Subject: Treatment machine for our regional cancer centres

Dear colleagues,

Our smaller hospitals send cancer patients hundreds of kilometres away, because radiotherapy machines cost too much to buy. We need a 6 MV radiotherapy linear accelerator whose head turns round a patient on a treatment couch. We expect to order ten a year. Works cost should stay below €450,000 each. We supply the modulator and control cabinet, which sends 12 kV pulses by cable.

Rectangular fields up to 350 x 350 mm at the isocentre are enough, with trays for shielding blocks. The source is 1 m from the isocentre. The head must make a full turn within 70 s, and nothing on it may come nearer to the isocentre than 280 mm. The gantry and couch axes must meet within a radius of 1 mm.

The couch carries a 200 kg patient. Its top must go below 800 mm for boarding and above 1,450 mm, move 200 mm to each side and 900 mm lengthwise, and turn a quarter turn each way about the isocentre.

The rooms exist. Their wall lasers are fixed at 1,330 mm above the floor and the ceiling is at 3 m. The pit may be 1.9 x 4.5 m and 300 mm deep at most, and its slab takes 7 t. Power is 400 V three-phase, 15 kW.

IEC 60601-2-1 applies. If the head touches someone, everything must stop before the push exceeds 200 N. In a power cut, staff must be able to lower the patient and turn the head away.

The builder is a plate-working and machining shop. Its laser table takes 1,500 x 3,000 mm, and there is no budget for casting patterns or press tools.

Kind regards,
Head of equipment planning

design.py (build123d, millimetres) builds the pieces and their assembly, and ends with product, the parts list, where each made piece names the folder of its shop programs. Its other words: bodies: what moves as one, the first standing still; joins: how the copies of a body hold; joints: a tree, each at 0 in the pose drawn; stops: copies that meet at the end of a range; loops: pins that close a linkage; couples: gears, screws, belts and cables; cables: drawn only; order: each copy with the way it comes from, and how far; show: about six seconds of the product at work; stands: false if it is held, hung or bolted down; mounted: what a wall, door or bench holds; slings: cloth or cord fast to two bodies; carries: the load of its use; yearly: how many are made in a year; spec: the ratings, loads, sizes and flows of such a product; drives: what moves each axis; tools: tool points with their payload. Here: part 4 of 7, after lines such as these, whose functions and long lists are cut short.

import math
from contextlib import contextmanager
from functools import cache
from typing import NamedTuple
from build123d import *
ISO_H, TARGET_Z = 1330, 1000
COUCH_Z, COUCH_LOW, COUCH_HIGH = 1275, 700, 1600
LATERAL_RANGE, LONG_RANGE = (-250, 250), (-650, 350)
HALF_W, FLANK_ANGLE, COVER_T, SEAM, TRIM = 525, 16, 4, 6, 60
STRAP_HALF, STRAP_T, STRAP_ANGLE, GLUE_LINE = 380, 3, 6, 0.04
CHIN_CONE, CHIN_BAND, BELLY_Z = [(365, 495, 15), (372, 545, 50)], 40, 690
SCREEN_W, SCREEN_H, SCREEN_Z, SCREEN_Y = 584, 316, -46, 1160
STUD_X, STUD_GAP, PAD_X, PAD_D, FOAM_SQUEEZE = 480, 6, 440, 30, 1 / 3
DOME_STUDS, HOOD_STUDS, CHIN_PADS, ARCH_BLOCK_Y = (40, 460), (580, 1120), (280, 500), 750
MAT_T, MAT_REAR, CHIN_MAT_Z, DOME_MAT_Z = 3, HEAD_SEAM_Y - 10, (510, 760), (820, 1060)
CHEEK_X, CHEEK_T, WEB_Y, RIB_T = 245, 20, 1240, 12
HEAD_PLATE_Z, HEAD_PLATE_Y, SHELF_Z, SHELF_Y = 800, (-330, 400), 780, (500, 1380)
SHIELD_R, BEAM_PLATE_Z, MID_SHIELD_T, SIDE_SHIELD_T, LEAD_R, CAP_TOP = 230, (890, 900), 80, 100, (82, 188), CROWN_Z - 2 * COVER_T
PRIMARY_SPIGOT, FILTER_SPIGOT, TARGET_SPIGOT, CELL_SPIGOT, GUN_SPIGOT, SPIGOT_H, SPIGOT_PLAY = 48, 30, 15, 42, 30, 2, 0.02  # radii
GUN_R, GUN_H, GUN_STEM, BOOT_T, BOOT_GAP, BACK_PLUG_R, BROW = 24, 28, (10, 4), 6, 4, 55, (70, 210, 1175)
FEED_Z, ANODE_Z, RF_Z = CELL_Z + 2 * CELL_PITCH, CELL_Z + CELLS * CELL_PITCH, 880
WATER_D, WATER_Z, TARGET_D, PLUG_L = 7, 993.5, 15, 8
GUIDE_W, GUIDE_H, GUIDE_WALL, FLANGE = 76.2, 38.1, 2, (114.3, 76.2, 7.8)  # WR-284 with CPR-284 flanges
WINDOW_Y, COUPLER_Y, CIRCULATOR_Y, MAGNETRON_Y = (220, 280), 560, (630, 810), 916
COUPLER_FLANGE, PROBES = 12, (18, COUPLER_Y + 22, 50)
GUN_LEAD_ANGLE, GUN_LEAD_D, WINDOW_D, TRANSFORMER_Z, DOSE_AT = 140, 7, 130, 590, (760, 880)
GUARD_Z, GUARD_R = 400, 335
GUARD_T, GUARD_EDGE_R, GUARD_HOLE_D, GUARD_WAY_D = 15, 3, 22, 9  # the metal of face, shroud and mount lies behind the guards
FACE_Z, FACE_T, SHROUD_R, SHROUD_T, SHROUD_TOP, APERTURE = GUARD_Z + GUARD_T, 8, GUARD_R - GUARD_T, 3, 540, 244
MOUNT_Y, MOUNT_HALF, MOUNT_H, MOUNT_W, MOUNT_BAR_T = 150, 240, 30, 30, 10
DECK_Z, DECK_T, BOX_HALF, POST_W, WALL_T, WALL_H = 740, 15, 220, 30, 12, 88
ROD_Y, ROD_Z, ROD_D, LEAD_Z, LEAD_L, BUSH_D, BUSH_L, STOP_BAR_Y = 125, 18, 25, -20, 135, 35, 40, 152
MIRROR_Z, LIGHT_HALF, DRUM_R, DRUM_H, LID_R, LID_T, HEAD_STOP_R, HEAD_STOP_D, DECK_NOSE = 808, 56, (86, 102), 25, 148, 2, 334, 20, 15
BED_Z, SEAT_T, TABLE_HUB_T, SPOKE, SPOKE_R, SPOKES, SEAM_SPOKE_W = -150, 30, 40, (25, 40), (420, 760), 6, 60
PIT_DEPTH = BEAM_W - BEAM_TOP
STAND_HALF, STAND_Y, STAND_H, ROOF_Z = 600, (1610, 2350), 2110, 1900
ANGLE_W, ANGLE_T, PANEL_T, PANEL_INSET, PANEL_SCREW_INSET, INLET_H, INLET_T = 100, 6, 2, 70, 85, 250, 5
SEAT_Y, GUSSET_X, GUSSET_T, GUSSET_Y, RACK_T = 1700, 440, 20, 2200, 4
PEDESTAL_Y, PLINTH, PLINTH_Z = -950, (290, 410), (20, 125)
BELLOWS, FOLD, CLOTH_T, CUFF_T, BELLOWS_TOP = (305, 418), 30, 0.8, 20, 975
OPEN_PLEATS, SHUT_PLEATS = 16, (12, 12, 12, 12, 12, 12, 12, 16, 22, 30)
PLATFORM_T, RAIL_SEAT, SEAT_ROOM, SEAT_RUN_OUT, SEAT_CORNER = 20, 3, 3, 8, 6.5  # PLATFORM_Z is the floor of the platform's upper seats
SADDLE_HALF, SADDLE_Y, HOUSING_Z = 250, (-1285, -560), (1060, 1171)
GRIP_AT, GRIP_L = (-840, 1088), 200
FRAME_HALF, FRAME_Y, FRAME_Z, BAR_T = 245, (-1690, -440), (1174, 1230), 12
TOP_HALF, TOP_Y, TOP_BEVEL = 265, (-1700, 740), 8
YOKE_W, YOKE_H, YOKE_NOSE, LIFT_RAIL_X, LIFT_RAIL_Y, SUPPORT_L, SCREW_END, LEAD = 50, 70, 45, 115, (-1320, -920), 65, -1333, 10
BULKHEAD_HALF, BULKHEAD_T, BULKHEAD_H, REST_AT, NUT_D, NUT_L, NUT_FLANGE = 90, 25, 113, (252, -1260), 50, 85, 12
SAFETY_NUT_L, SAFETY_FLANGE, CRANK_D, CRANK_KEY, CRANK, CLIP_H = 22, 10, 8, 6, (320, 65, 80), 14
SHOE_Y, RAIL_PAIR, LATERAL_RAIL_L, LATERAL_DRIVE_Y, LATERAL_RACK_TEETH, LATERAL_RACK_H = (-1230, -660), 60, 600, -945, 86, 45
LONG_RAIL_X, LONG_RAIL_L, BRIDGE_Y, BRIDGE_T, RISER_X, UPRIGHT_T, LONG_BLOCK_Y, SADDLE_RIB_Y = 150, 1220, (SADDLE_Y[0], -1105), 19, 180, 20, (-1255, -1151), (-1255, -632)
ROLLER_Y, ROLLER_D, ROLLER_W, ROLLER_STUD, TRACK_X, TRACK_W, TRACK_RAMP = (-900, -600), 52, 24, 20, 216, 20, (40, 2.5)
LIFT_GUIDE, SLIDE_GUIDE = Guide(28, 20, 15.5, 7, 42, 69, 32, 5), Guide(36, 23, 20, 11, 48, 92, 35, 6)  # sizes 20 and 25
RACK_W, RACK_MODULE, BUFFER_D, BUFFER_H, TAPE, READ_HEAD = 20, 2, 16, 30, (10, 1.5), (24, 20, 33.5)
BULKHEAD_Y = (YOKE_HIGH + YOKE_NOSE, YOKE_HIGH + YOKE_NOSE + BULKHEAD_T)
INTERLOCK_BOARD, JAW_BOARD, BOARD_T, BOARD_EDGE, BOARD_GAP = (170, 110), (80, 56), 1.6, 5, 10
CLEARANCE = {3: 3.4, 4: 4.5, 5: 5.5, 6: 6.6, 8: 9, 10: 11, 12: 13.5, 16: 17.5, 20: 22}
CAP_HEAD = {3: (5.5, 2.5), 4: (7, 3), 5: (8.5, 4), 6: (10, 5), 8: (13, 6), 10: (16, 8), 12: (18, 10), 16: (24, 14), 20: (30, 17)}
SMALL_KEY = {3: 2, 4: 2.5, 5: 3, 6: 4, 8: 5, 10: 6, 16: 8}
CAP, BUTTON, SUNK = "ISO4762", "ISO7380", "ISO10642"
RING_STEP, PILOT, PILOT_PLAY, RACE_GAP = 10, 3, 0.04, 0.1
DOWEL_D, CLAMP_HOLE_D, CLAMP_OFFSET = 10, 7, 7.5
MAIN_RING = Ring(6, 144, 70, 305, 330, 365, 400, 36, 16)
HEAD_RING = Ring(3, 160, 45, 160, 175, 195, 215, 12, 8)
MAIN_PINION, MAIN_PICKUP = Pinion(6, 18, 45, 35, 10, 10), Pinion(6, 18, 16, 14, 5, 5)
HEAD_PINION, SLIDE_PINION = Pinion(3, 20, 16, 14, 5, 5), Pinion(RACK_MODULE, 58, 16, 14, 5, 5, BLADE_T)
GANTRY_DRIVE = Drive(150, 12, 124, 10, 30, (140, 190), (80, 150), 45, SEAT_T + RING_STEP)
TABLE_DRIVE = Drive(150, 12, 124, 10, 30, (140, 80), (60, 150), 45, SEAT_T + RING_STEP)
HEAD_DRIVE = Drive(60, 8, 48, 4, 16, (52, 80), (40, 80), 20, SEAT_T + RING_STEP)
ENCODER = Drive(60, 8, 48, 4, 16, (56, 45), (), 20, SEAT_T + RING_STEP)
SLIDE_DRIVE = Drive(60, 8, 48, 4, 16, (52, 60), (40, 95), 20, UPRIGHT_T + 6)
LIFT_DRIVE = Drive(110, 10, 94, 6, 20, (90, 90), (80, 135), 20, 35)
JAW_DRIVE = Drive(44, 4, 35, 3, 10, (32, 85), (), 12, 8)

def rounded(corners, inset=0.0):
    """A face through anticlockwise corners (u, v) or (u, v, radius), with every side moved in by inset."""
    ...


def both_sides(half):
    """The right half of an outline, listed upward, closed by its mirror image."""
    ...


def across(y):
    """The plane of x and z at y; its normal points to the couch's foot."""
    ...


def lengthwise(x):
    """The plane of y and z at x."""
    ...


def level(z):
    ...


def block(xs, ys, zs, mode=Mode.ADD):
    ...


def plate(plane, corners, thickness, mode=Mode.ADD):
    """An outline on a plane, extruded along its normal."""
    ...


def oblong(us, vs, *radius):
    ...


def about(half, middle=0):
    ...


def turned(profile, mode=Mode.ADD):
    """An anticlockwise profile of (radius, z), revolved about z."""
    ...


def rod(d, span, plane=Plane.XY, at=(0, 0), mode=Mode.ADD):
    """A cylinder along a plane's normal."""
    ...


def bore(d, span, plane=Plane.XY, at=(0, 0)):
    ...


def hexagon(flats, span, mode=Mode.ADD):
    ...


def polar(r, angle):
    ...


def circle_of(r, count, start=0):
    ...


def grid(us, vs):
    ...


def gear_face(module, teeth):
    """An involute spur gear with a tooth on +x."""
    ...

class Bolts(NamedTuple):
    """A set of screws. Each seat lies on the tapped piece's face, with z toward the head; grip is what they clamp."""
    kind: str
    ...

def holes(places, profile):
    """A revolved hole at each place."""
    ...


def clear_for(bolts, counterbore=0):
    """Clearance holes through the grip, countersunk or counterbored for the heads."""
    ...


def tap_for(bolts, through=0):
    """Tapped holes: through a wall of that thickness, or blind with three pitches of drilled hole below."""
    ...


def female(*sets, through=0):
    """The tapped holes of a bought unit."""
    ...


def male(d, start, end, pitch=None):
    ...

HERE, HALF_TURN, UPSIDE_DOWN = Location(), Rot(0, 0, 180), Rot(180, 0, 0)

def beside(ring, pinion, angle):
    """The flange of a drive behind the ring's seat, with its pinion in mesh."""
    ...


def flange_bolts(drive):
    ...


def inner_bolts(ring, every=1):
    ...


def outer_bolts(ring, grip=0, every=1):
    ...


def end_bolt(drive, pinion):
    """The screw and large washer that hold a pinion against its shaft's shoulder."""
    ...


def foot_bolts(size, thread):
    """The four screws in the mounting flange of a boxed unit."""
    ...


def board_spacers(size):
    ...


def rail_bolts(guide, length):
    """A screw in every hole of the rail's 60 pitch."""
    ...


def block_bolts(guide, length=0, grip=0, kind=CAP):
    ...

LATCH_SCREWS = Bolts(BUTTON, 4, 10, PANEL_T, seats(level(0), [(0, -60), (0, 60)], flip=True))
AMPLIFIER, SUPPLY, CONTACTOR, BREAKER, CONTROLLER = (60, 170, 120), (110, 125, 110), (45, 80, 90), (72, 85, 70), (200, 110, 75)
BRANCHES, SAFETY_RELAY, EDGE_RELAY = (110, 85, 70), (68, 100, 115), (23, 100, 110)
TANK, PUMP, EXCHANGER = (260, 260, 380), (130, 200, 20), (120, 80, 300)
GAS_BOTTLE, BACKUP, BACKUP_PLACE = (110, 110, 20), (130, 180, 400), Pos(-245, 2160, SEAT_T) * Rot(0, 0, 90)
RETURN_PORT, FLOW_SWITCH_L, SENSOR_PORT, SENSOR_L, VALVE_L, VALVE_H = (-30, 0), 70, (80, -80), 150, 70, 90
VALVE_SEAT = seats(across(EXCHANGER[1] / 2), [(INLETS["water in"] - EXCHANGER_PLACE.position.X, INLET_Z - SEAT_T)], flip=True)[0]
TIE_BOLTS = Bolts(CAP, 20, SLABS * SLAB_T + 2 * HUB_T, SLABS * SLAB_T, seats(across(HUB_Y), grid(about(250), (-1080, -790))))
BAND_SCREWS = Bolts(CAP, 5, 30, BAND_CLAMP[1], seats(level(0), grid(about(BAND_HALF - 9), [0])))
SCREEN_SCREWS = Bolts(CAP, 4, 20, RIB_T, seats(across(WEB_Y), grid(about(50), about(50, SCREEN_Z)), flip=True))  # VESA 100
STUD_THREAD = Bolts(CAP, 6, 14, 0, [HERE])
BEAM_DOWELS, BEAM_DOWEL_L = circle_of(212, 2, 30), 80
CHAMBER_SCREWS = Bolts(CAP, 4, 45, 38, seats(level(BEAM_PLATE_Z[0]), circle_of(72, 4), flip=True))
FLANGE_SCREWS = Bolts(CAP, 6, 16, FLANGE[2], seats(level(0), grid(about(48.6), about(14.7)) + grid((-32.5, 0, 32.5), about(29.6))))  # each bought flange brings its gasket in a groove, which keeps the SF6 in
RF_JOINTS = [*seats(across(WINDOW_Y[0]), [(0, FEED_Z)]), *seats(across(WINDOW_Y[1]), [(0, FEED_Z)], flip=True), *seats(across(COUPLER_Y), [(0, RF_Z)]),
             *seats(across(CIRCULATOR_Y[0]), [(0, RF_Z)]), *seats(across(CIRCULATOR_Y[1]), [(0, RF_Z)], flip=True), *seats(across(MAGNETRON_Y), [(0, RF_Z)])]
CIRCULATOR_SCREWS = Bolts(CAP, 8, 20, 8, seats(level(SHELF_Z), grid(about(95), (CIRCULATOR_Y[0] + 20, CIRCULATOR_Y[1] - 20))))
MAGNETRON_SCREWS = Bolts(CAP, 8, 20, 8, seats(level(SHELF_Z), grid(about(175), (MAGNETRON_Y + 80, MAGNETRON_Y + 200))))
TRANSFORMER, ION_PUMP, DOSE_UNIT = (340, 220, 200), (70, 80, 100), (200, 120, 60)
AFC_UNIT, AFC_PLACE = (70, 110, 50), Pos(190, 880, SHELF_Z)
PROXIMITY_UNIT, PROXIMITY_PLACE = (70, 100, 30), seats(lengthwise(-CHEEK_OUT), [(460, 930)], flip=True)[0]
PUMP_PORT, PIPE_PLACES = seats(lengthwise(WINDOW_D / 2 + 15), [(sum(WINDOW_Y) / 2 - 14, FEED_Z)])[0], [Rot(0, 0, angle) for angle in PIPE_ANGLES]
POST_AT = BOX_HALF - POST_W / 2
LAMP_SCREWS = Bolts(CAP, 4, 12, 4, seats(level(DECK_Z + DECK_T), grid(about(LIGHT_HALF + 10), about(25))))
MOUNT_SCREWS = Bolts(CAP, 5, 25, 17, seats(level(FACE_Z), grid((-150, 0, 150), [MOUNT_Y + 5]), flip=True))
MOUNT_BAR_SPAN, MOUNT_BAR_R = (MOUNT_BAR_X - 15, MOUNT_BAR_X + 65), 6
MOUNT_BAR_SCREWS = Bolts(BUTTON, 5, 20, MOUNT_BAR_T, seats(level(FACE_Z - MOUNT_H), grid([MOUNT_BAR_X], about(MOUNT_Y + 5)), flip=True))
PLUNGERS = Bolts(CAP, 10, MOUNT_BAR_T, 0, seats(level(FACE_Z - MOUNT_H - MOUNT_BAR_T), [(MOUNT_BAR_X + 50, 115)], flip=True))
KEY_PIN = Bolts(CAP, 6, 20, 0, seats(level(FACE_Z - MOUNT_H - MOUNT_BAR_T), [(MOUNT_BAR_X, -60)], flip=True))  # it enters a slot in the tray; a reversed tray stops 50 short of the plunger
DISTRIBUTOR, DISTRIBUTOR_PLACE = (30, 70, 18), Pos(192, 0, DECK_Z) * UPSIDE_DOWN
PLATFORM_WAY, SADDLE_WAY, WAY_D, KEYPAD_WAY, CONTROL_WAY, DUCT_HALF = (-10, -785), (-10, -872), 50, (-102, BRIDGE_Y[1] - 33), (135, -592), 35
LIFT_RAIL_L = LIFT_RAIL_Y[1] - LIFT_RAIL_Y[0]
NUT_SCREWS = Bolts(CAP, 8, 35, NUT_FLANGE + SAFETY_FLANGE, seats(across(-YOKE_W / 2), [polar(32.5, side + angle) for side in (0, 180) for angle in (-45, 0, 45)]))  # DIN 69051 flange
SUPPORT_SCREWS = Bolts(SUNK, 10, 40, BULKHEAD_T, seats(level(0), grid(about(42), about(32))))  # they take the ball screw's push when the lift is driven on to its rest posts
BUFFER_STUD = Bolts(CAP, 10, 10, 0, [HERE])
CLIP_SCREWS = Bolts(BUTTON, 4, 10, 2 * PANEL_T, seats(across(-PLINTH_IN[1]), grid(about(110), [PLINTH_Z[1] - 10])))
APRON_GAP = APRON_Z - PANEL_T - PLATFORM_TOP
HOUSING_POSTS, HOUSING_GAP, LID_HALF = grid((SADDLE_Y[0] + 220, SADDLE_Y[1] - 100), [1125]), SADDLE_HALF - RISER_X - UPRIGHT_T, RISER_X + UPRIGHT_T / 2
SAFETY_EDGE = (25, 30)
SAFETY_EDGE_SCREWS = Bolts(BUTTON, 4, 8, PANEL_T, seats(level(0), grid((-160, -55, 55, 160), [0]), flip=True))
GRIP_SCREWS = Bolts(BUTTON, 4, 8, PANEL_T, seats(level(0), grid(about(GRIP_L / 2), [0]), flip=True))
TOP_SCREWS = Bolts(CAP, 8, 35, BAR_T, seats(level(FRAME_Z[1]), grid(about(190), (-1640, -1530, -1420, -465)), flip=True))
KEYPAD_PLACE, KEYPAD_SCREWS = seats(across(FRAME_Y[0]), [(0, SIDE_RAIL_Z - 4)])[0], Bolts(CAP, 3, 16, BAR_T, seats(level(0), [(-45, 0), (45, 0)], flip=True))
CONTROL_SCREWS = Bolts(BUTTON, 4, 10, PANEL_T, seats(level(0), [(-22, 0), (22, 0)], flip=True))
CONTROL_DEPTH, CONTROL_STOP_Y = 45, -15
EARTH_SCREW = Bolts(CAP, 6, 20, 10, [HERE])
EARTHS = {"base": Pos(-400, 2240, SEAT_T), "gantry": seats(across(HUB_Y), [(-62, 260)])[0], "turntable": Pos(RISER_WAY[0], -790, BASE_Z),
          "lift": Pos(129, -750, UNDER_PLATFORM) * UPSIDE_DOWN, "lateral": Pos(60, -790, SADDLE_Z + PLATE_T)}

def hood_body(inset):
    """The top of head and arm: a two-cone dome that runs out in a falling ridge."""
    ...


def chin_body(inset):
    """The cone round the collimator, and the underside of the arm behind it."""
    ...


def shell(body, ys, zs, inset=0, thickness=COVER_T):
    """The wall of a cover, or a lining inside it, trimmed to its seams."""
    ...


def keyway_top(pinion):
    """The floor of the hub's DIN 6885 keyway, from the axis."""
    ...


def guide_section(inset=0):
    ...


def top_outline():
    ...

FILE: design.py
@cache
def make_couch_top():  # carbon skins on foam: 0.8 g/cm2 in the beam
    with BuildPart() as piece:
        plate(level(FRAME_Z[1]), top_outline(), COUCH_Z - FRAME_Z[1])
        chamfer(piece.faces().sort_by(Axis.Z)[0].edges(), TOP_BEVEL)
        tap_for(TOP_SCREWS)
    return piece.part


# ================================================================ standard parts
@cache
def make_screw(kind, thread, length):
    r, tip = thread / 2, 0.1 * thread
    with BuildPart() as piece:
        if kind == CAP:
            head, key = CAP_HEAD[thread]
            top, crown = thread, [(r, 0), (head / 2, 0), (head / 2, 0.9 * thread), (head / 2 - tip, thread)]
        elif kind == BUTTON:
            key, top = SMALL_KEY[thread], 0.55 * thread
            crown = [(r, 0), (0.95 * thread, 0), (0.95 * thread, 0.15 * top), (0.75 * thread, 0.65 * top), (0.42 * thread, top)]
        else:
            key, top, crown = SMALL_KEY[thread], 0, [(r, -0.62 * thread), (1.12 * thread, 0)]
        turned([(0, -length), (r - tip, -length), (r, tip - length), *crown, (0, top)])
        hexagon(key, (top - 0.6 * key, top), Mode.SUBTRACT)
    return piece.part

def large_washer(thread):
    rod(4.5 * thread, (0, thread / 4))
    bore(CLEARANCE[thread], (0, thread / 4))


def spacer(thread, flats, height):
    hexagon(flats, (0, height))
    rod(thread, (-2 * thread, 0))
    bore(thread, (height - 2 * thread, height))


def spacer_threads(thread, height):
    return male(thread, 0, -2 * thread) + female(Bolts(CAP, thread, 0, 0, [Pos(0, 0, height)]), through=2 * thread)


@cache
def make_limit_flag():
    with BuildPart() as piece:
        rod(16, (-25, 0))
        hexagon(SMALL_KEY[16], (-6, 0), Mode.SUBTRACT)
    return piece.part


@cache
def make_tie_rod():
    with BuildPart() as piece:
        rod(20, (-TIE_BOLTS.length, 0))
    return piece.part


@cache
def make_dowel():
    with BuildPart() as piece:
        rod(DOWEL_D, (0, BEAM_DOWEL_L))
    return piece.part


@cache
def make_tie_nut():
    with BuildPart() as piece:
        hexagon(30, (0, 18))
        bore(20, (0, 18))
    return piece.part


@cache
def make_jam_nut():
    with BuildPart() as piece:
        hexagon(30, (0, 10))
        bore(20, (0, 10))
    return piece.part


@cache
def make_end_washer_10():
    with BuildPart() as piece:
        large_washer(10)
    return piece.part


@cache
def make_end_washer_5():
    with BuildPart() as piece:
        large_washer(5)
    return piece.part


@cache
def make_board_spacer():
    with BuildPart() as piece:
        spacer(3, 5.5, BOARD_GAP)
    return piece.part


@cache
def make_apron_spacer():
    with BuildPart() as piece:
        spacer(5, 10, APRON_GAP)
    return piece.part


@cache
def make_housing_spacer():
    with BuildPart() as piece:
        spacer(4, 8, HOUSING_GAP)
    return piece.part


@cache
def make_ball_stud():
    with BuildPart() as piece:
        catch = STUD_GAP + SEAM + 2
        turned([(0, -STUD_THREAD.length), (3, -STUD_THREAD.length), (3, 0), (3.5, 0), (3.5, catch), (4.1, catch + 1), (4.1, catch + 3), (2, catch + 6), (0, catch + 6)])
        hexagon(10, (0, 3))
    return piece.part


@cache
def make_stud_grommet():
    with BuildPart() as piece:
        low, high = STUD_GAP, STUD_GAP + SEAM
        turned([(3.5, low - 2), (8.5, low - 2), (8.5, low), (7, low), (7, high), (7.7, high), (7, high + 2), (3.5, high + 2)])
    return piece.part


@cache
def make_buffer():
    with BuildPart() as piece:
        rod(BUFFER_D, (0, BUFFER_H))
        rod(10, (-BUFFER_STUD.length, 0))
        hexagon(5, (BUFFER_H - 5, BUFFER_H), Mode.SUBTRACT)
    return piece.part


@cache
def make_cable_grommet():
    with BuildPart() as piece:
        r = WAY_D / 2
        turned([(r - 3, -2), (r + 3, -2), (r + 3, 0), (r, 0), (r, PLATFORM_T), (r + 0.7, PLATFORM_T), (r, PLATFORM_T + 2), (r - 3, PLATFORM_T + 2)])
    return piece.part


@cache
def make_earth_terminal():
    with BuildPart() as piece:
        block(about(25), about(6), (0, EARTH_SCREW.grip))
        clear_for(EARTH_SCREW)
    return piece.part


@cache
def make_jaw_bush():
    with BuildPart() as piece:
        turned(oblong((ROD_D / 2 + 0.015, BUSH_D / 2 + 0.015), (0, BUSH_L)))
    return piece.part


# ================================================================ bearings, guides and drives
def raceway(ring, gap):
    """The vee in which the two rings meet, listed upward."""
    r, middle, vee = ring.race_r + gap, ring.height / 2, ring.height / 8
    return [(r, middle - vee), (r + vee, middle), (r, middle + vee)]


def inner_ring(ring):
    top = ring.height - RING_STEP
    turned([(ring.bore_r, -PILOT), (ring.race_r - 1, -PILOT), (ring.race_r - PILOT_PLAY, 1 - PILOT), (ring.race_r - PILOT_PLAY, RING_STEP - 1), (ring.race_r, RING_STEP), *raceway(ring, 0), (ring.race_r, top), (ring.bore_r, top)])
    clear_for(inner_bolts(ring))


def outer_ring(ring):
    r, top = ring.race_r + RACE_GAP, ring.height + PILOT
    rod(ring.module * (ring.teeth + 3), (RING_STEP, top))
    turned([(0, 0), (r, 0), *raceway(ring, RACE_GAP), (r, top - 1), (r + 1, top), (0, top)], Mode.SUBTRACT)
    tap_for(outer_bolts(ring), top - RING_STEP)
    extrude(gear_face(ring.module, ring.teeth), ring.height + RING_STEP, dir=(0, 0, 1), mode=Mode.INTERSECT, clean=False)


def motor_plane(drive):
    """Where the motor sits on its gearbox, with z toward the motor's tail; the turntable's lies on its side."""
    if drive is TABLE_DRIVE:
        return Plane((0, drive.gearbox[0] / 2 - 10, -drive.flange_t - drive.gearbox[1] / 2), (0, 0, 1), (0, 1, 0))
    return Plane((0, 0, -drive.flange_t - drive.gearbox[1]), (-1, 0, 0), (0, 0, -1))


def drive_socket(drive):
    """The mouth of the keyed socket for power, brake and encoder, with z outward."""
    side, length = drive.motor or (drive.gearbox[0], 0)
    return motor_plane(drive).location * Pos(0, side / 2 + 12, length - 20) * Rot(-90, 0, 0)


def drive_case(drive):
    plate(level(-drive.flange_t), oblong(about(drive.flange / 2), about(drive.flange / 2), drive.thread), drive.flange_t)
    rod(drive.gearbox[0], (-drive.flange_t - drive.gearbox[1], -drive.flange_t))
    if drive.motor:
        side, length = drive.motor
        plate(motor_plane(drive), oblong(about(side / 2), about(side / 2), side / 8), length)
        rod(0.85 * side, (length, length + 20), motor_plane(drive))
        if drive in (GANTRY_DRIVE, LIFT_DRIVE):  # the hand crank's socket: the brake is lifted only while the crank is pressed in
            plate(motor_plane(drive).offset(length + 8), circle_of((CRANK_KEY + 0.1) / math.sqrt(3), 6), 12, Mode.SUBTRACT)
    rod(16, (-16, 0), Plane(drive_socket(drive)))
    bore(drive.collar_d + 0.1, (-20, 0))
    clear_for(flange_bolts(drive))


def drive_shaft(drive, pinion):
    end = end_bolt(drive, pinion)
    rod(drive.collar_d, (-20, drive.shoulder))
    rod(pinion.bore - 0.02, (drive.shoulder, end.seats[0].position.Z))
    block((0, keyway_top(pinion) - 0.3), about(pinion.key / 2 - 0.01), (drive.shoulder + 1, drive.shoulder + pinion.width - 2))
    tap_for(end)


def rail_section(guide, gap=0):
    half, top = guide.rail_w / 2, guide.rail_h
    return rounded(both_sides([(half, 0), (half, top - 7.5), (half - 2, top - 5), (half, top - 2.5), (half, top)]), -gap)


def rail(guide, length):
    extrude(Plane.XZ * rail_section(guide), length / 2, both=True)
    clear_for(rail_bolts(guide, length), guide.rail_h)


def guide_block(guide):
    block(about(guide.block_w / 2), about(guide.block_l / 2), (6, guide.height))
    extrude(Plane.XZ * rail_section(guide, 0.03), guide.block_l / 2, both=True, mode=Mode.SUBTRACT)
    tap_for(block_bolts(guide), 8)


def scale_tape(limits):
    block(about(TAPE[0] / 2), about((limits[1] - limits[0]) / 2 + 12), (0, TAPE[1]))


@cache
def make_main_ring_inner():
    with BuildPart() as piece:
        inner_ring(MAIN_RING)
    return piece.part


@cache
def make_main_ring_outer():
    with BuildPart() as piece:
        outer_ring(MAIN_RING)
    return piece.part


@cache
def make_head_ring_inner():
    with BuildPart() as piece:
        inner_ring(HEAD_RING)
    return piece.part


@cache
def make_head_ring_outer():
    with BuildPart() as piece:
        outer_ring(HEAD_RING)
    return piece.part


@cache
def make_gantry_motor():
    with BuildPart() as piece:
        drive_case(GANTRY_DRIVE)
    return piece.part


@cache
def make_gantry_motor_shaft():
    with BuildPart() as piece:
        drive_shaft(GANTRY_DRIVE, MAIN_PINION)
    return piece.part


@cache
def make_table_motor():
    with BuildPart() as piece:
        drive_case(TABLE_DRIVE)
    return piece.part


@cache
def make_table_motor_shaft():
    with BuildPart() as piece:
        drive_shaft(TABLE_DRIVE, MAIN_PINION)
    return piece.part


@cache
def make_head_motor():
    with BuildPart() as piece:
        drive_case(HEAD_DRIVE)
    return piece.part


@cache
def make_head_motor_shaft():
    with BuildPart() as piece:
        drive_shaft(HEAD_DRIVE, HEAD_PINION)
    return piece.part


@cache
def make_encoder():
    with BuildPart() as piece:
        drive_case(ENCODER)
    return piece.part


@cache
def make_encoder_shaft():
    with BuildPart() as piece:
        drive_shaft(ENCODER, HEAD_PINION)
    return piece.part


@cache
def make_cam_switch():  # its cams turn less than once in the gantry's whole travel, and take the gantry's torque off 3 degrees past either end; the hand crank winds it back
    with BuildPart() as piece:
        drive_case(ENCODER)
    return piece.part


@cache
def make_cam_switch_shaft():
    with BuildPart() as piece:
        drive_shaft(ENCODER, MAIN_PICKUP)
    return piece.part


@cache
def make_slide_motor():
    with BuildPart() as piece:
        drive_case(SLIDE_DRIVE)
    return piece.part


@cache
def make_slide_motor_shaft():
    with BuildPart() as piece:
        drive_shaft(SLIDE_DRIVE, SLIDE_PINION)
    return piece.part


@cache
def make_lift_motor():
    with BuildPart() as piece:
        drive_case(LIFT_DRIVE)
    return piece.part


@cache
def make_lift_motor_shaft():
    with BuildPart() as piece:
        rod(LIFT_DRIVE.collar_d, (-20, LIFT_DRIVE.shoulder))
        block((0, 12.5), about(2.99), (6, LIFT_DRIVE.shoulder - 2))
    return piece.part


@cache
def make_jaw_motor():
    with BuildPart() as piece:
        drive_case(JAW_DRIVE)
    return piece.part


@cache
def make_jaw_motor_shaft():
    with BuildPart() as piece:
        rod(JAW_DRIVE.collar_d, (-20, JAW_DRIVE.shoulder))
        rod(10, (JAW_DRIVE.shoulder, LEAD_L))
    return piece.part


@cache
def make_screw_support():
    with BuildPart() as piece:
        plate(level(-SUPPORT_L), oblong(about(LIFT_DRIVE.flange / 2), about(LIFT_DRIVE.flange / 2), 4), SUPPORT_L)
        bore(44.1, (-SUPPORT_L, -10))
        bore(32.1, (-10, 0))
        tap_for(SUPPORT_SCREWS)
        tap_for(flange_bolts(LIFT_DRIVE).at(Pos(0, 0, -SUPPORT_L)))
    return piece.part


@cache
def make_ball_screw():
    with BuildPart() as piece:
        end = BULKHEAD_Y[1] - SCREW_END
        rod(44, (2 - SUPPORT_L, -10))
        rod(32, (-10, end))
        bore(LIFT_DRIVE.collar_d + 0.02, (-SUPPORT_L, LIFT_DRIVE.shoulder - SUPPORT_L))
        block((0, 12.8), about(3), (-SUPPORT_L, LIFT_DRIVE.shoulder - SUPPORT_L), Mode.SUBTRACT)
    return piece.part


def flanged_nut(flange, body, d):
    """A nut on the ball screw, measured from the yoke's rear face."""
    plane = across(-YOKE_W / 2)
    rod(80, flange, plane)
    block(about(NUT_L), about(NUT_L), about(31), Mode.INTERSECT)
    rod(NUT_D - 0.05, body, plane)
    bore(d, about(NUT_L), plane)
    clear_for(NUT_SCREWS)


@cache
def make_ball_nut():
    with BuildPart() as piece:
        flanged_nut((0, NUT_FLANGE), (NUT_FLANGE - NUT_L, 0), 32.1)
    return piece.part


@cache
def make_safety_nut():  # its solid thread runs clear in the screw's groove; if the balls are lost, the couch's weight presses yoke and ball nut onto it
    with BuildPart() as piece:
        flanged_nut((NUT_FLANGE, NUT_SCREWS.grip), (NUT_SCREWS.grip, NUT_FLANGE + SAFETY_NUT_L), 33)
    return piece.part


@cache
def make_lift_rail():
    with BuildPart() as piece:
        rail(LIFT_GUIDE, LIFT_RAIL_L)
    return piece.part


@cache
def make_lateral_rail():
    with BuildPart() as piece:
        rail(SLIDE_GUIDE, LATERAL_RAIL_L)
    return piece.part


@cache
def make_long_rail():
    with BuildPart() as piece:
        rail(SLIDE_GUIDE, LONG_RAIL_L)
    return piece.part


@cache
def make_guide_block():
    with BuildPart() as piece:
        guide_block(LIFT_GUIDE)
    return piece.part


@cache
def make_slide_block():
    with BuildPart() as piece:
        guide_block(SLIDE_GUIDE)
    return piece.part


@cache
def make_roller_stud():  # its eccentric is turned until the roller touches the track
    with BuildPart() as piece:
        r, top = ROLLER_STUD / 2, ROLLER_W + 2
        turned([(0, -40), (r - 1, -40), (r, -39), (r, 0), (18, 0), (18, 4), (14, 4), (14, top - 4), (18, top - 4), (18, top), (0, top)])
        hexagon(8, (top - 6, top), Mode.SUBTRACT)
    return piece.part


@cache
def make_support_roller():
    with BuildPart() as piece:
        top = ROLLER_W + 1
        turned([(18.2, 1), (ROLLER_D / 2, 1), (ROLLER_D / 2, top), (18.2, top), (18.2, top - 3.1), (14.02, top - 3.1), (14.02, 4.1), (18.2, 4.1)])
    return piece.part


@cache
def make_roller_nut():
    with BuildPart() as piece:
        hexagon(30, (0, 10))
        bore(ROLLER_STUD, (0, 10))
    return piece.part


@cache
def make_lateral_scale():
    with BuildPart() as piece:
        scale_tape(LATERAL_RANGE)
    return piece.part


@cache
def make_long_scale():
    with BuildPart() as piece:
        scale_tape(LONG_RANGE)
    return piece.part


@cache
def make_read_head():
    with BuildPart() as piece:
        boxed_unit(READ_HEAD, 3)
    return piece.part


# ================================================================ bought units
def boxed_unit(size, thread, radius=4):
    """A case on a mounting flange that stands out at both ends."""
    plate(level(0), oblong(about(size[0] / 2), about(size[1] / 2), radius), size[2])
    block(about(size[0] / 2), about(size[1] / 2 + 3 * thread), (0, thread / 2))
    clear_for(foot_bolts(size, thread))


def pleats(inset):
    """The bellows' outline at each fold, from the plinth upward; a crest of the sides meets a root of the ends."""
    pitches = [*SHUT_PLEATS, *[(BELLOWS_TOP - PLINTH_Z[1] - sum(SHUT_PLEATS)) / OPEN_PLEATS] * OPEN_PLEATS]
    rows = [(PLINTH_Z[1], FOLD, FOLD)]
    for pitch in pitches:
        rows += [(rows[-1][0] + pitch / 2, -FOLD / 2, FOLD), (rows[-1][0] + pitch, FOLD / 2, 0)]
    rows[-1] = (BELLOWS_TOP, FOLD / 4, FOLD / 4)
    return [level(z) * rounded(oblong(about(BELLOWS[0] - x), about(BELLOWS[1] - y)), inset) for z, x, y in rows]


def bulkhead_fitting(d, length):
    rod(20, (-14, 0))
    hexagon(d, (0, 6))
    rod(d - 4, (6, length))
    bore(d - 12, (8, length))


@cache
def make_bellows():
    with BuildPart() as piece:
        outside, inside = (Solid.make_loft([row.outer_wire() for row in pleats(inset)], ruled=True) for inset in (0, CLOTH_T))
        add(outside)
        add(inside, mode=Mode.SUBTRACT)
    return piece.part


@cache
def make_stop_button():
    with BuildPart() as piece:
        turned([(0, -20), (10, -20), (10, -12), (11, -12), (11, 0), (15, 0), (15, 6), (9, 6), (9, 12), (19, 12), (19, 22, 6), (0, 22)])
    return piece.part


@cache
def make_contact_block():
    with BuildPart() as piece:
        block(about(15), about(20), (-23, -12))
        bore(20, (-20, -12))
    return piece.part


@cache
def make_button_nut():
    with BuildPart() as piece:
        hexagon(27, (0, 7))
        bore(22, (0, 7))
    return piece.part


@cache
def make_door_handle():
    with BuildPart() as piece:
        plate(level(0), oblong(about(20), about(80), 12), 16)
        plate(level(6), oblong(about(12), about(45), 8), 10, Mode.SUBTRACT)
        tap_for(LATCH_SCREWS)
    return piece.part


@cache
def make_saddle_handle():
    with BuildPart() as piece:
        bow = oblong(about(GRIP_L / 2), (-30, 30), 15)
        for inset, mode in ((-5, Mode.ADD), (5, Mode.SUBTRACT)):
            extrude(Plane.XZ * rounded(bow, inset), 5, both=True, mode=mode)
        split(bisect_by=Plane.XY)
        tap_for(GRIP_SCREWS)
    return piece.part


@cache
def make_hand_crank():  # it lowers the couch and turns the gantry with no power, amplifier or controller
    with BuildPart() as piece:
        shaft, throw, grip = CRANK
        with BuildLine() as path:
            FilletPolyline((15, 0), (shaft, 0), (shaft, -throw), (shaft + grip, -throw), radius=12)
        with BuildSketch(lengthwise(15)):
            Circle(CRANK_D / 2)
        sweep(path=path.line)
        plate(Plane.YZ, circle_of(CRANK_KEY / math.sqrt(3), 6), 15)
        rod(2 * CRANK_D, (shaft + 15, shaft + grip + 5), Plane.YZ, (-throw, 0))
    return piece.part


@cache
def make_crank_clip():
    with BuildPart() as piece:
        half, mouth, top = CRANK_D / 2 + 1.5, CRANK_D / 2 - 0.5, CLIP_H + 5
        block(about(6), about(half), (0, top))
        plate(lengthwise(-6), both_sides([(CRANK_D / 2, PANEL_T), (CRANK_D / 2, 6), (mouth, 8), (mouth, top - 2), (half - 0.8, top)]), 12, Mode.SUBTRACT)
        bore(CRANK_D, about(6), Plane.YZ, (0, CLIP_H))
        bore(CRANK_D - 0.2, (PANEL_T, top))
        bore(CLEARANCE[CLIP_SCREWS.thread], (0, PANEL_T))
    return piece.part


@cache
def make_couch_keypad():
    with BuildPart() as piece:
        plate(level(0), oblong(about(55), about(19), 4), 6)
        tap_for(KEYPAD_SCREWS, 5)
    return piece.part


@cache
def make_release_key():
    with BuildPart() as piece:
        plate(level(0), oblong(about(35), about(10), 3), 2)
    return piece.part


@cache
def make_safety_edge():  # a hand under the top frame meets it before housing, rollers or track; it trips after 3 mm and gives 15 more, and the top stops in 5
    with BuildPart() as piece:
        high, deep = SAFETY_EDGE
        plate(lengthwise(-SADDLE_HALF), both_sides([(high / 2, 0), (high / 2, deep, 10)]), 2 * SADDLE_HALF)
        tap_for(SAFETY_EDGE_SCREWS)
    return piece.part


@cache
def make_collimator_guard():  # the collimator's dark skin: it trips after 2 mm and gives 8 more
    with BuildPart() as piece:
        turned([(0, GUARD_Z), (GUARD_R, GUARD_Z, GUARD_EDGE_R), (GUARD_R, SHROUD_TOP), (SHROUD_R + GLUE_LINE, SHROUD_TOP), (SHROUD_R + GLUE_LINE, FACE_Z), (0, FACE_Z)])
        plate(level(GUARD_Z), oblong(about(MOUNT_HALF + 20), about(MOUNT_Y + MOUNT_W / 2 + 1), MOUNT_BAR_R), GUARD_T, Mode.SUBTRACT)
        for point in grid(about(POST_AT), about(POST_AT)):
            bore(GUARD_HOLE_D, (GUARD_Z, FACE_Z), at=point)
    return piece.part


@cache
def make_mount_guard():  # the same skin under the mount's rails and bars; it leaves the beam and the tray's way open
    with BuildPart() as piece:
        (inner, outer), rails, ys = MOUNT_BAR_SPAN, FACE_Z - MOUNT_H, about(MOUNT_Y + MOUNT_W / 2)
        bars = rails - MOUNT_BAR_T
        plate(level(bars - GUARD_T), oblong(about(outer), ys, MOUNT_BAR_R), GUARD_T)
        block(about(inner), ys, (bars, rails))
        block(about(inner - GUARD_T), ys, (bars - GUARD_T, rails - GUARD_T), Mode.SUBTRACT)
        block(about(inner), about(MOUNT_Y - MOUNT_W / 2), (bars - GUARD_T, rails), Mode.SUBTRACT)
        for screws in (MOUNT_SCREWS.at(HERE, HALF_TURN), MOUNT_BAR_SCREWS.at(HERE, HALF_TURN), KEY_PIN.at(HALF_TURN)):
            holes(screws.seats, oblong((0, 6), (0, MOUNT_H + GUARD_T)))
        with BuildSketch(*PLUNGERS.at(HERE, HALF_TURN).seats):
            SlotOverall(54, GUARD_HOLE_D)
        extrude(amount=GUARD_T, mode=Mode.SUBTRACT)
    return piece.part


@cache
def make_chin_mat():  # it senses a hand 20 mm outside the cover, and its shield hides what moves inside
    with BuildPart() as piece:
        shell(chin_body, (-ISO_H, MAT_REAR), CHIN_MAT_Z, COVER_T + GLUE_LINE, MAT_T)
        for point in grid(about(PAD_X), CHIN_PADS):
            bore(PAD_D + 4, (BELLY_Z, BELLY_Z + 3 * COVER_T), at=point)
    return piece.part


@cache
def make_dome_mat():
    with BuildPart() as piece:
        shell(hood_body, (-ISO_H, MAT_REAR), DOME_MAT_Z, COVER_T + GLUE_LINE, MAT_T)
    return piece.part


@cache
def make_couch_control():
    with BuildPart() as piece:
        plate(level(0), oblong(about(42), (-40, 60), 6), CONTROL_DEPTH)
        bore(22, (CONTROL_DEPTH - 22, CONTROL_DEPTH), at=(0, CONTROL_STOP_Y))
        plate(level(0), oblong(about(7), (CONTROL_STOP_Y - 7, 7), 5), CONTROL_DEPTH - 20, Mode.SUBTRACT)
        tap_for(CONTROL_SCREWS)
    return piece.part


@cache
def make_screen():
    with BuildPart() as piece:
        plate(across(SCREEN_Y + 35), oblong(about(SCREEN_W / 2), about(SCREEN_H / 2, SCREEN_Z), 5), 35)
        plate(across(WEB_Y), oblong(about(180), about(100, SCREEN_Z), 20), WEB_Y - SCREEN_Y - 35)
        plate(across(SCREEN_Y + 1), oblong(about(SCREEN_W / 2 - 6), about(SCREEN_H / 2 - 6, SCREEN_Z)), 1, Mode.SUBTRACT)
        tap_for(SCREEN_SCREWS)
    return piece.part


@cache
def make_tray_plunger():
    with BuildPart() as piece:
        rod(10, (-PLUNGERS.length, 0))
        rod(6, (-2 * PLUNGERS.length, 0))
        hexagon(17, (0, 18))
        with Locations(Pos(0, 0, 38) * Rot(90, 0, 0)):
            Torus(22, 2.5)
    return piece.part


@cache
def make_limit_switch():
    with BuildPart() as piece:
        rod(12, (-50, 0))
        hexagon(17, (-SEAT_T - 6, -SEAT_T - 2))
    return piece.part


@cache
def make_mains_inlet():
    with BuildPart() as piece:
        bulkhead_fitting(28, 32)
    return piece.part


@cache
def make_control_socket():
    with BuildPart() as piece:
        bulkhead_fitting(30, 28)
    return piece.part


@cache
def make_pulse_socket():
    with BuildPart() as piece:
        bulkhead_fitting(36, 40)
    return piece.part


@cache
def make_room_socket():  # the stop loop is closed only through the buttons at the console and on the room's walls
    with BuildPart() as piece:
        bulkhead_fitting(30, 24)
    return piece.part


@cache
def make_beam_socket():
    with BuildPart() as piece:
        bulkhead_fitting(26, 24)
    return piece.part


@cache
def make_water_coupling():
    with BuildPart() as piece:
        bulkhead_fitting(27, 35)
        bore(10, (-14, 8))
    return piece.part


@cache
def make_servo_amplifier():
    with BuildPart() as piece:
        boxed_unit(AMPLIFIER, 4)
    return piece.part


@cache
def make_power_supply():
    with BuildPart() as piece:
        boxed_unit(SUPPLY, 4)
    return piece.part


@cache
def make_contactor():
    with BuildPart() as piece:
        boxed_unit(CONTACTOR, 4)
    return piece.part


@cache
def make_breaker():
    with BuildPart() as piece:
        boxed_unit(BREAKER, 4)
        door = STAND_Y[1] - GUSSET_Y - RACK_T
        turned([(0, BREAKER[2]), (6, BREAKER[2]), (6, door - 10), (20, door - 10), (20, door + 25, 5), (0, door + 25)])
    return piece.part


@cache
def make_branch_breakers():
    with BuildPart() as piece:
        boxed_unit(BRANCHES, 4)
    return piece.part


@cache
def make_safety_relay():
    with BuildPart() as piece:
        boxed_unit(SAFETY_RELAY, 4)
    return piece.part


@cache
def make_edge_relay():
    with BuildPart() as piece:
        boxed_unit(EDGE_RELAY, 4)
    return piece.part


@cache
def make_guard_relay():
    with BuildPart() as piece:
        boxed_unit(EDGE_RELAY, 4)
    return piece.part


@cache
def make_proximity_unit():
    with BuildPart() as piece:
        boxed_unit(PROXIMITY_UNIT, 6)
    return piece.part


@cache
def make_backup_supply():  # in a power cut it keeps the controls and the couch's drives alive, so that the emergency-down key lowers the patient
    with BuildPart() as piece:
        boxed_unit(BACKUP, 8)
    return piece.part


@cache
def make_axis_controller():
    with BuildPart() as piece:
        boxed_unit(CONTROLLER, 4)
    return piece.part


@cache
def make_jaw_distributor():
    with BuildPart() as piece:
        boxed_unit(DISTRIBUTOR, 4)
    return piece.part


@cache
def make_water_tank():
    with BuildPart() as piece:
        boxed_unit(TANK, 8, 30)
        rod(60, (TANK[2], TANK[2] + 20))
        bore(20, (TANK[2] - 18, TANK[2]), at=SENSOR_PORT)
        bore(10, (TANK[2] - SENSOR_L - 10, TANK[2]), at=SENSOR_PORT)
    return piece.part


@cache
def make_water_pump():
    with BuildPart() as piece:
        boxed_unit(PUMP, 8)
        turned([(0, PUMP[2]), (62, PUMP[2]), (62, 110), (40, 110), (40, 140), (60, 140), (60, 320, 15), (0, 320)])
    return piece.part


@cache
def make_heat_exchanger():
    with BuildPart() as piece:
        boxed_unit(EXCHANGER, 8, 15)
        bore(20, (EXCHANGER[2] - 18, EXCHANGER[2]), at=RETURN_PORT)
        bore(20, (-18, 0), Plane(VALVE_SEAT))
    return piece.part


@cache
def make_flow_switch():  # in the return from the gantry, so that it also sees a burst hose
    with BuildPart() as piece:
        turned([(5, -14), (10, -14), (10, 0), (18, 0), (18, FLOW_SWITCH_L), (5, FLOW_SWITCH_L)])
    return piece.part


@cache
def make_water_valve():  # it throttles the building's water, so that the tank stays at 35 C within 1 K
    with BuildPart() as piece:
        turned([(5, -14), (10, -14), (10, 0), (16, 0), (16, VALVE_L), (5, VALVE_L)])
        rod(20, (12, 35), Plane.XZ, (0, VALVE_L / 2))
        plate(Plane.XZ.offset(35), oblong(about(22), about(28, VALVE_L / 2), 6), VALVE_H - 35)
    return piece.part


@cache
def make_temperature_sensor():
    with BuildPart() as piece:
        turned([(0, -SENSOR_L), (3, -SENSOR_L), (3, -14), (10, -14), (10, 40), (0, 40)])
        hexagon(27, (0, 10))
    return piece.part


@cache
def make_gas_bottle():
    with BuildPart() as piece:
        boxed_unit(GAS_BOTTLE, 8)
        turned([(0, GAS_BOTTLE[2]), (52, GAS_BOTTLE[2]), (52, 420, 35), (14, 420), (14, 470), (0, 470)])
    return piece.part


@cache
def make_pulse_transformer():
    with BuildPart() as piece:
        boxed_unit(TRANSFORMER, 10, 15)
    return piece.part


@cache
def make_ion_pump():  # the tube is baked out and pinched off through the stem on its end
    with BuildPart() as piece:
        neck = 25
        rod(25, (0, neck))
        plate(level(neck), oblong(about(ION_PUMP[0] / 2), about(ION_PUMP[1] / 2), 4), ION_PUMP[2])
        rod(10, (neck + ION_PUMP[2], neck + ION_PUMP[2] + 15))
        bore(16, (0, neck))
    return piece.part

@cache
def make_heater_supply():
    with BuildPart() as piece:
        boxed_unit(DOSE_UNIT, 6)
    return piece.part


@cache
def make_dose_unit():
    with BuildPart() as piece:
        boxed_unit(DOSE_UNIT, 6)
    return piece.part


@cache
def make_target():
    with BuildPart() as piece:
        rod(TARGET_D - 0.1, (TARGET_Z - 1, TARGET_Z))
    return piece.part


def gun_back(wall=0):
    """The corners of the gun's live end, from outside in."""
    shoulder = GUN_H - GUN_STEM[1]
    return [(GUN_R + wall, shoulder), (GUN_STEM[0] + wall, shoulder), (GUN_STEM[0] + wall, GUN_H), (0, GUN_H)]


@cache
def make_electron_gun():
    with BuildPart() as piece:
        r = GUN_SPIGOT - SPIGOT_PLAY
        turned([(20, 0), (r - 0.5, 0), (r, 0.5), (r, 3), (GUN_R, 3), *gun_back(), (0, 4), (4, 3), (9, 3), (6, 20), (20, 20)])
    return piece.part


@cache
def make_gun_boot():  # bedded on the gun without air, it bears 3.3 kV a mm where silicone stands 20
    with BuildPart() as piece:
        r, top = GUN_R + BOOT_T, GUN_H + BOOT_T
        turned([(GUN_R + GLUE_LINE, 3), (r, 3), (r, top, BOOT_T), (0, top), *gun_back(GLUE_LINE)[::-1]])
        bore(GUN_LEAD_D, (0, r + 1), Plane(Rot(0, 0, GUN_LEAD_ANGLE) * Plane.YZ.location), (0, GUN_H / 2))
    return piece.part


@cache
def make_ion_chamber():
    with BuildPart() as piece:
        seat = BEAM_PLATE_Z[0]
        low = seat - CHAMBER_SCREWS.grip
        turned([(0, low + 6), (45, low + 6), (45, low), (80, low), (80, seat), (64, seat), (64, seat - 14), (0, seat - 14)])
        clear_for(CHAMBER_SCREWS)
    return piece.part


@cache
def make_field_light():  # its mirror stands at 45 degrees
    with BuildPart() as piece:
        deck, half, top = DECK_Z + DECK_T, LIGHT_HALF, MIRROR_Z + 40
        block(about(half + 17), about(33), (deck, deck + LAMP_SCREWS.grip))
        plate(lengthwise(-half), [(-half, deck), (half, deck), (half, MIRROR_Z + 5 - half), (MIRROR_Z + 5 - top, top), (-half, top)], 2 * half)
        plate(lengthwise(3 - half), [(3 - half, deck), (MIRROR_Z - deck, deck), (MIRROR_Z - top + 3, top - 3), (3 - half, top - 3)], 2 * half - 6, Mode.SUBTRACT)
        plate(across(-half), oblong(about(29), about(29, MIRROR_Z), 3), 20)
        rod(48, (half, 120), Plane.XZ, (0, MIRROR_Z))
        plate(across(3 - half), oblong(about(27), about(27, MIRROR_Z), 1), 20, Mode.SUBTRACT)
        clear_for(LAMP_SCREWS)
    return piece.part


@cache
def make_microwave_window():
    with BuildPart() as piece:
        rod(WINDOW_D, (WINDOW_Y[0] - WINDOW_Y[1], 0), Plane(RF_JOINTS[0]))
        rod(25, (-20, 0), Plane(PUMP_PORT))
        bore(16, (-WINDOW_D / 2, 0), Plane(PUMP_PORT))
        plate(Plane(RF_JOINTS[0]), guide_section(-4), FLANGE[2])
        plate(Plane(RF_JOINTS[0]), guide_section(-0.05), FLANGE[2], Mode.SUBTRACT)
        for joint in RF_JOINTS[:2]:
            plate(Plane(joint).offset(-28), guide_section(GUIDE_WALL), 28, Mode.SUBTRACT)
        tap_for(FLANGE_SCREWS.at(RF_JOINTS[1]))
    return piece.part


@cache
def make_flexible_guide():
    with BuildPart() as piece:
        (start, end), lead = (WINDOW_Y[1], COUPLER_Y), 65
        below = [(start - TRIM, 0), (end + TRIM, 0), (end + TRIM, RF_Z), (end - lead, RF_Z, 70), (start + lead, FEED_Z, 70), (start - TRIM, FEED_Z)]
        for joint in RF_JOINTS[1:3]:
            plate(Plane(joint), oblong(about(FLANGE[0] / 2), about(FLANGE[1] / 2), 8), FLANGE[2])
        for wall, mode in ((0, Mode.ADD), (GUIDE_WALL, Mode.SUBTRACT)):
            band = rounded(below, wall - GUIDE_H / 2) - rounded(below, GUIDE_H / 2 - wall)
            extrude(Plane.YZ * band, GUIDE_W / 2 - wall, both=True, mode=mode)
        block(about(FLANGE[0]), (start, end), (SHELF_Z, ISO_H), Mode.INTERSECT)
        clear_for(FLANGE_SCREWS.at(*RF_JOINTS[1:3]))
    return piece.part


@cache
def make_directional_coupler():  # its two probes sample the wave that goes to the tube and the one that comes back
    with BuildPart() as piece:
        plane, length, flange = Plane(RF_JOINTS[3]), CIRCULATOR_Y[0] - COUPLER_Y, oblong(about(FLANGE[0] / 2), about(FLANGE[1] / 2), 8)
        plate(plane, guide_section(), length)
        plate(plane, flange, FLANGE[2])
        plate(plane.offset(length - COUPLER_FLANGE), flange, COUPLER_FLANGE)
        for x in about(PROBES[0]):
            rod(14, (RF_Z, RF_Z + PROBES[2]), at=(x, PROBES[1]))
        plate(plane, guide_section(GUIDE_WALL), length, Mode.SUBTRACT)
        tap_for(FLANGE_SCREWS.at(RF_JOINTS[2]), COUPLER_FLANGE)
        clear_for(FLANGE_SCREWS.at(RF_JOINTS[3]))
    return piece.part


@cache
def make_frequency_control():  # from the phase between the two samples it drives the magnetron's tuner after the tube, which drifts 51 kHz a kelvin
    with BuildPart() as piece:
        boxed_unit(AFC_UNIT, 4)
    return piece.part


@cache
def make_circulator():
    with BuildPart() as piece:
        block(about(110), CIRCULATOR_Y, (SHELF_Z, SHELF_Z + 8))
        plate(across(CIRCULATOR_Y[1]), both_sides([(70, SHELF_Z + 8), (70, RF_Z + 70, 15)]), CIRCULATOR_Y[1] - CIRCULATOR_Y[0])
        rod(70, about(170), Plane.YZ, (sum(CIRCULATOR_Y) / 2, RF_Z))
        plate(Plane(RF_JOINTS[3]).offset(CIRCULATOR_Y[0] - CIRCULATOR_Y[1]), guide_section(GUIDE_WALL), CIRCULATOR_Y[1] - CIRCULATOR_Y[0], Mode.SUBTRACT)
        tap_for(FLANGE_SCREWS.at(*RF_JOINTS[3:5]))
        clear_for(CIRCULATOR_SCREWS)
    return piece.part


@cache
def make_magnetron():
    with BuildPart() as piece:
        middle = MAGNETRON_Y + 140
        block(about(190), about(80, middle), (SHELF_Z, SHELF_Z + 8))
        plate(across(middle + 60), both_sides([(150, SHELF_Z + 8), (150, RF_Z + 50, 30), (60, RF_Z + 50), (60, RF_Z - 40), (100, RF_Z - 40), (100, SHELF_Z + 35)]), 120)
        rod(96, about(60), Plane.YZ, (middle, RF_Z))
        rod(130, (-20, 0), Plane(RF_JOINTS[5]))
        rod(80, (-140, -20), Plane(RF_JOINTS[5]))
        rod(44, (-240, -140), Plane(RF_JOINTS[5]))
        tap_for(FLANGE_SCREWS.at(RF_JOINTS[5]))
        clear_for(MAGNETRON_SCREWS)
    return piece.part


# ================================================================ putting it together
X, Y, Z, TRAVEL = Vector(1, 0, 0), Vector(0, 1, 0), Vector(0, 0, 1), 500
ROOM_FLOOR = Z * PIT_DEPTH
PLACES, BODIES, ORDER = {}, {"base": []}, [[]]
JOINS, JOINTS, COUPLES, LOOPS, STOPS, DRIVES, CABLES = [], [], [], [], [], [], []


def along(frame, way=Z):
    """A direction of a frame, as seen from the room."""
    return (frame * Pos(way)).position - frame.position


def note(name, body, place=HERE):
    """Gives a piece one more copy, and returns the copy's name."""
    PLACES.setdefault(name, []).append(Pos(ROOM_FLOOR) * place)
    BODIES.setdefault(body, []).append(f"{name}-{len(PLACES[name])}")
    return BODIES[body][-1]


def step(copies, way):
    """One step of the order: the copies come along a path of moves, or by one move; a bare direction stands for the usual travel."""
    if isinstance(way, list):
        ORDER[-1].append({"put": copies, "path": way})
    else:
        ORDER[-1].append({"put": copies, "from": way.normalized(), "travel": round(way.length) if way.length > 2 else TRAVEL})


def put(name, body, place=HERE, way=Z, **joined):
    """Puts one copy in place; weld=[...], glue=[...] and the like name what it is joined to."""
    copy = note(name, body, place)
    step([copy], way)
    JOINS.extend([copy, other, how] for how, others in joined.items() for other in others)
    return copy


def put_on(name, body, places, travel=90, **joined):
    """Puts copies in place, each along its own z; those that come the same way share a step."""
    copies, ways = [note(name, body, place) for place in places], {}
    for copy, place in zip(copies, places):
        ways.setdefault(tuple(round(c, 6) + 0.0 for c in along(place)), []).append(copy)
        JOINS.extend([copy, other, how] for how, others in joined.items() for other in others)
    for way, group in ways.items():
        step(group, Vector(way) * travel)
    return copies


def screw_name(bolts):
    kind = {CAP: "Cap screw", BUTTON: "Button screw", SUNK: "Sunk screw"}[bolts.kind]
    return f"{kind} M{bolts.thread}x{bolts.length}"


def fasten(bolts, body, frame=HERE, singly=False, reach=5):
    """Drives a set of screws, in metal with thread locker; singly, where each has its own way round what is there."""
    places = [frame * seat * Pos(0, 0, bolts.grip) for seat in bolts.seats]
    lots = [[place] for place in places] if singly else [places]
    return [copy for lot in lots for copy in put_on(screw_name(bolts), body, lot, bolts.length + reach)]


def fasten_round(bolts, body, path, frame=HERE):
    """Drives screws that come round a corner; path gives the moves from a screw's place outward."""
    for place in (frame * seat * Pos(0, 0, bolts.grip) for seat in bolts.seats):
        put(screw_name(bolts), body, place, path(place))


@contextmanager
def bench(name, way=Z):
    """What is put inside is built aside, and then brought in as one."""
    ORDER.append([])
    yield
    steps = ORDER.pop()
    ORDER[-1].append({"group": name, "steps": steps})
    step([f"@{name}"], way)


def joint(name, kind, on, frame, limits=None, moves=None):
    """A joint along a frame's z; it moves the body of its own name."""
    JOINTS.append({"name": name, "type": kind, "on": on, "moves": moves or name, "at": ROOM_FLOOR + frame.position, "axis": along(frame), **({"range": limits} if limits else {})})


def driven(name, by, rated, speed, brake=True):
    DRIVES.append({"joint": name, "by": by, "rated": rated, "peak": 2 * rated, "speed": speed, "brake": brake})


def fit_unit(name, size, thread, body, place, way=None):
    copy = put(name, body, place, way or along(place))
    fasten(foot_bolts(size, thread), body, place, singly=thread > 4)
    return copy


def fit_earth(body, frame=HERE):
    put_on("Earth terminal", body, [frame * EARTHS[body]], 40)
    fasten(EARTH_SCREW, body, frame * EARTHS[body])


def fit_band_clamp(body, place):
    put_on("Band clamp", body, [place])
    fasten(BAND_SCREWS, body, place)


def fit_board(name, size, body, place):
    spacers = board_spacers(size).at(place).seats
    put_on("Board spacer", body, spacers)
    put_on(name, body, [place * Pos(0, 0, BOARD_GAP)])
    fasten(Bolts(CAP, 3, 6, BOARD_GAP + BOARD_T, spacers), body)


def fit_drive(name, drive, on, shaft_body, place, phase=0, way=None):
    """A gearmotor or encoder, with its shaft on a hinge of its own; the play of its flange holes sets the mesh."""
    pair = [note(name, on, place), note(f"{name} shaft", shaft_body, place * Rot(0, 0, phase))]
    step(pair, way or -along(place))
    fasten(flange_bolts(drive), on, place, reach=TRAVEL if drive is LIFT_DRIVE else 5)
    joint(shaft_body, "hinge", on, place)
    return pair


def fit_pinion(name, pinion, drive, body, shaft):
    copy = put_on(name, body, [shaft * Pos(0, 0, drive.shoulder)])[0]
    put_on(f"End washer {pinion.end_screw}", body, [shaft * Pos(0, 0, drive.shoulder + pinion.width)])
    fasten(end_bolt(drive, pinion), body, shaft)
    return copy


def fit_ring(axis, on, name, ring, seat, limits, angles, *units, turn=0, every=1):
    """A slewing ring with its motor, encoder and cam switch, each given as (name, drive, pinion's name, pinion)."""
    gear = note(f"{name} outer", axis, seat * Rot(0, 0, turn))
    step([note(f"{name} inner", on, seat), gear], along(seat))
    fasten(inner_bolts(ring, every), on, seat)
    joint(axis, "hinge", on, seat * Pos(0, 0, ring.height / 2), limits)
    pairs = []
    for role, angle, (unit, drive, wheel, pinion) in zip(("pinion", "encoder", "cam switch"), angles, units):
        body, place = f"{axis} {role}", seat * beside(ring, pinion, angle)
        phase = 180 + (180 + (angle - turn) * ring.teeth) / pinion.teeth
        pairs.append(fit_drive(unit, drive, on, body, place, phase))
        copy = fit_pinion(wheel, pinion, drive, body, place * Rot(0, 0, phase))
        COUPLES.append({"follows": body, "drive": axis, "ratio": -ring.teeth / pinion.teeth, "between": [copy, gear]})
    return pairs[0]


def fit_limits(axis, seat, flag, switches):
    """Two inductive switches see a set screw that stands out of the turning ring."""
    put_on("Limit flag", axis, [seat * Pos(*polar(MAIN_RING.outer_bolts_r, flag), 29)])
    step([note("Limit switch", "base", seat * Pos(*point, 2)) for point in switches], -along(seat))


def fit_rails(name, guide, length, body, places):
    put_on(name, body, places)
    fasten(rail_bolts(guide, length).at(*places), body)
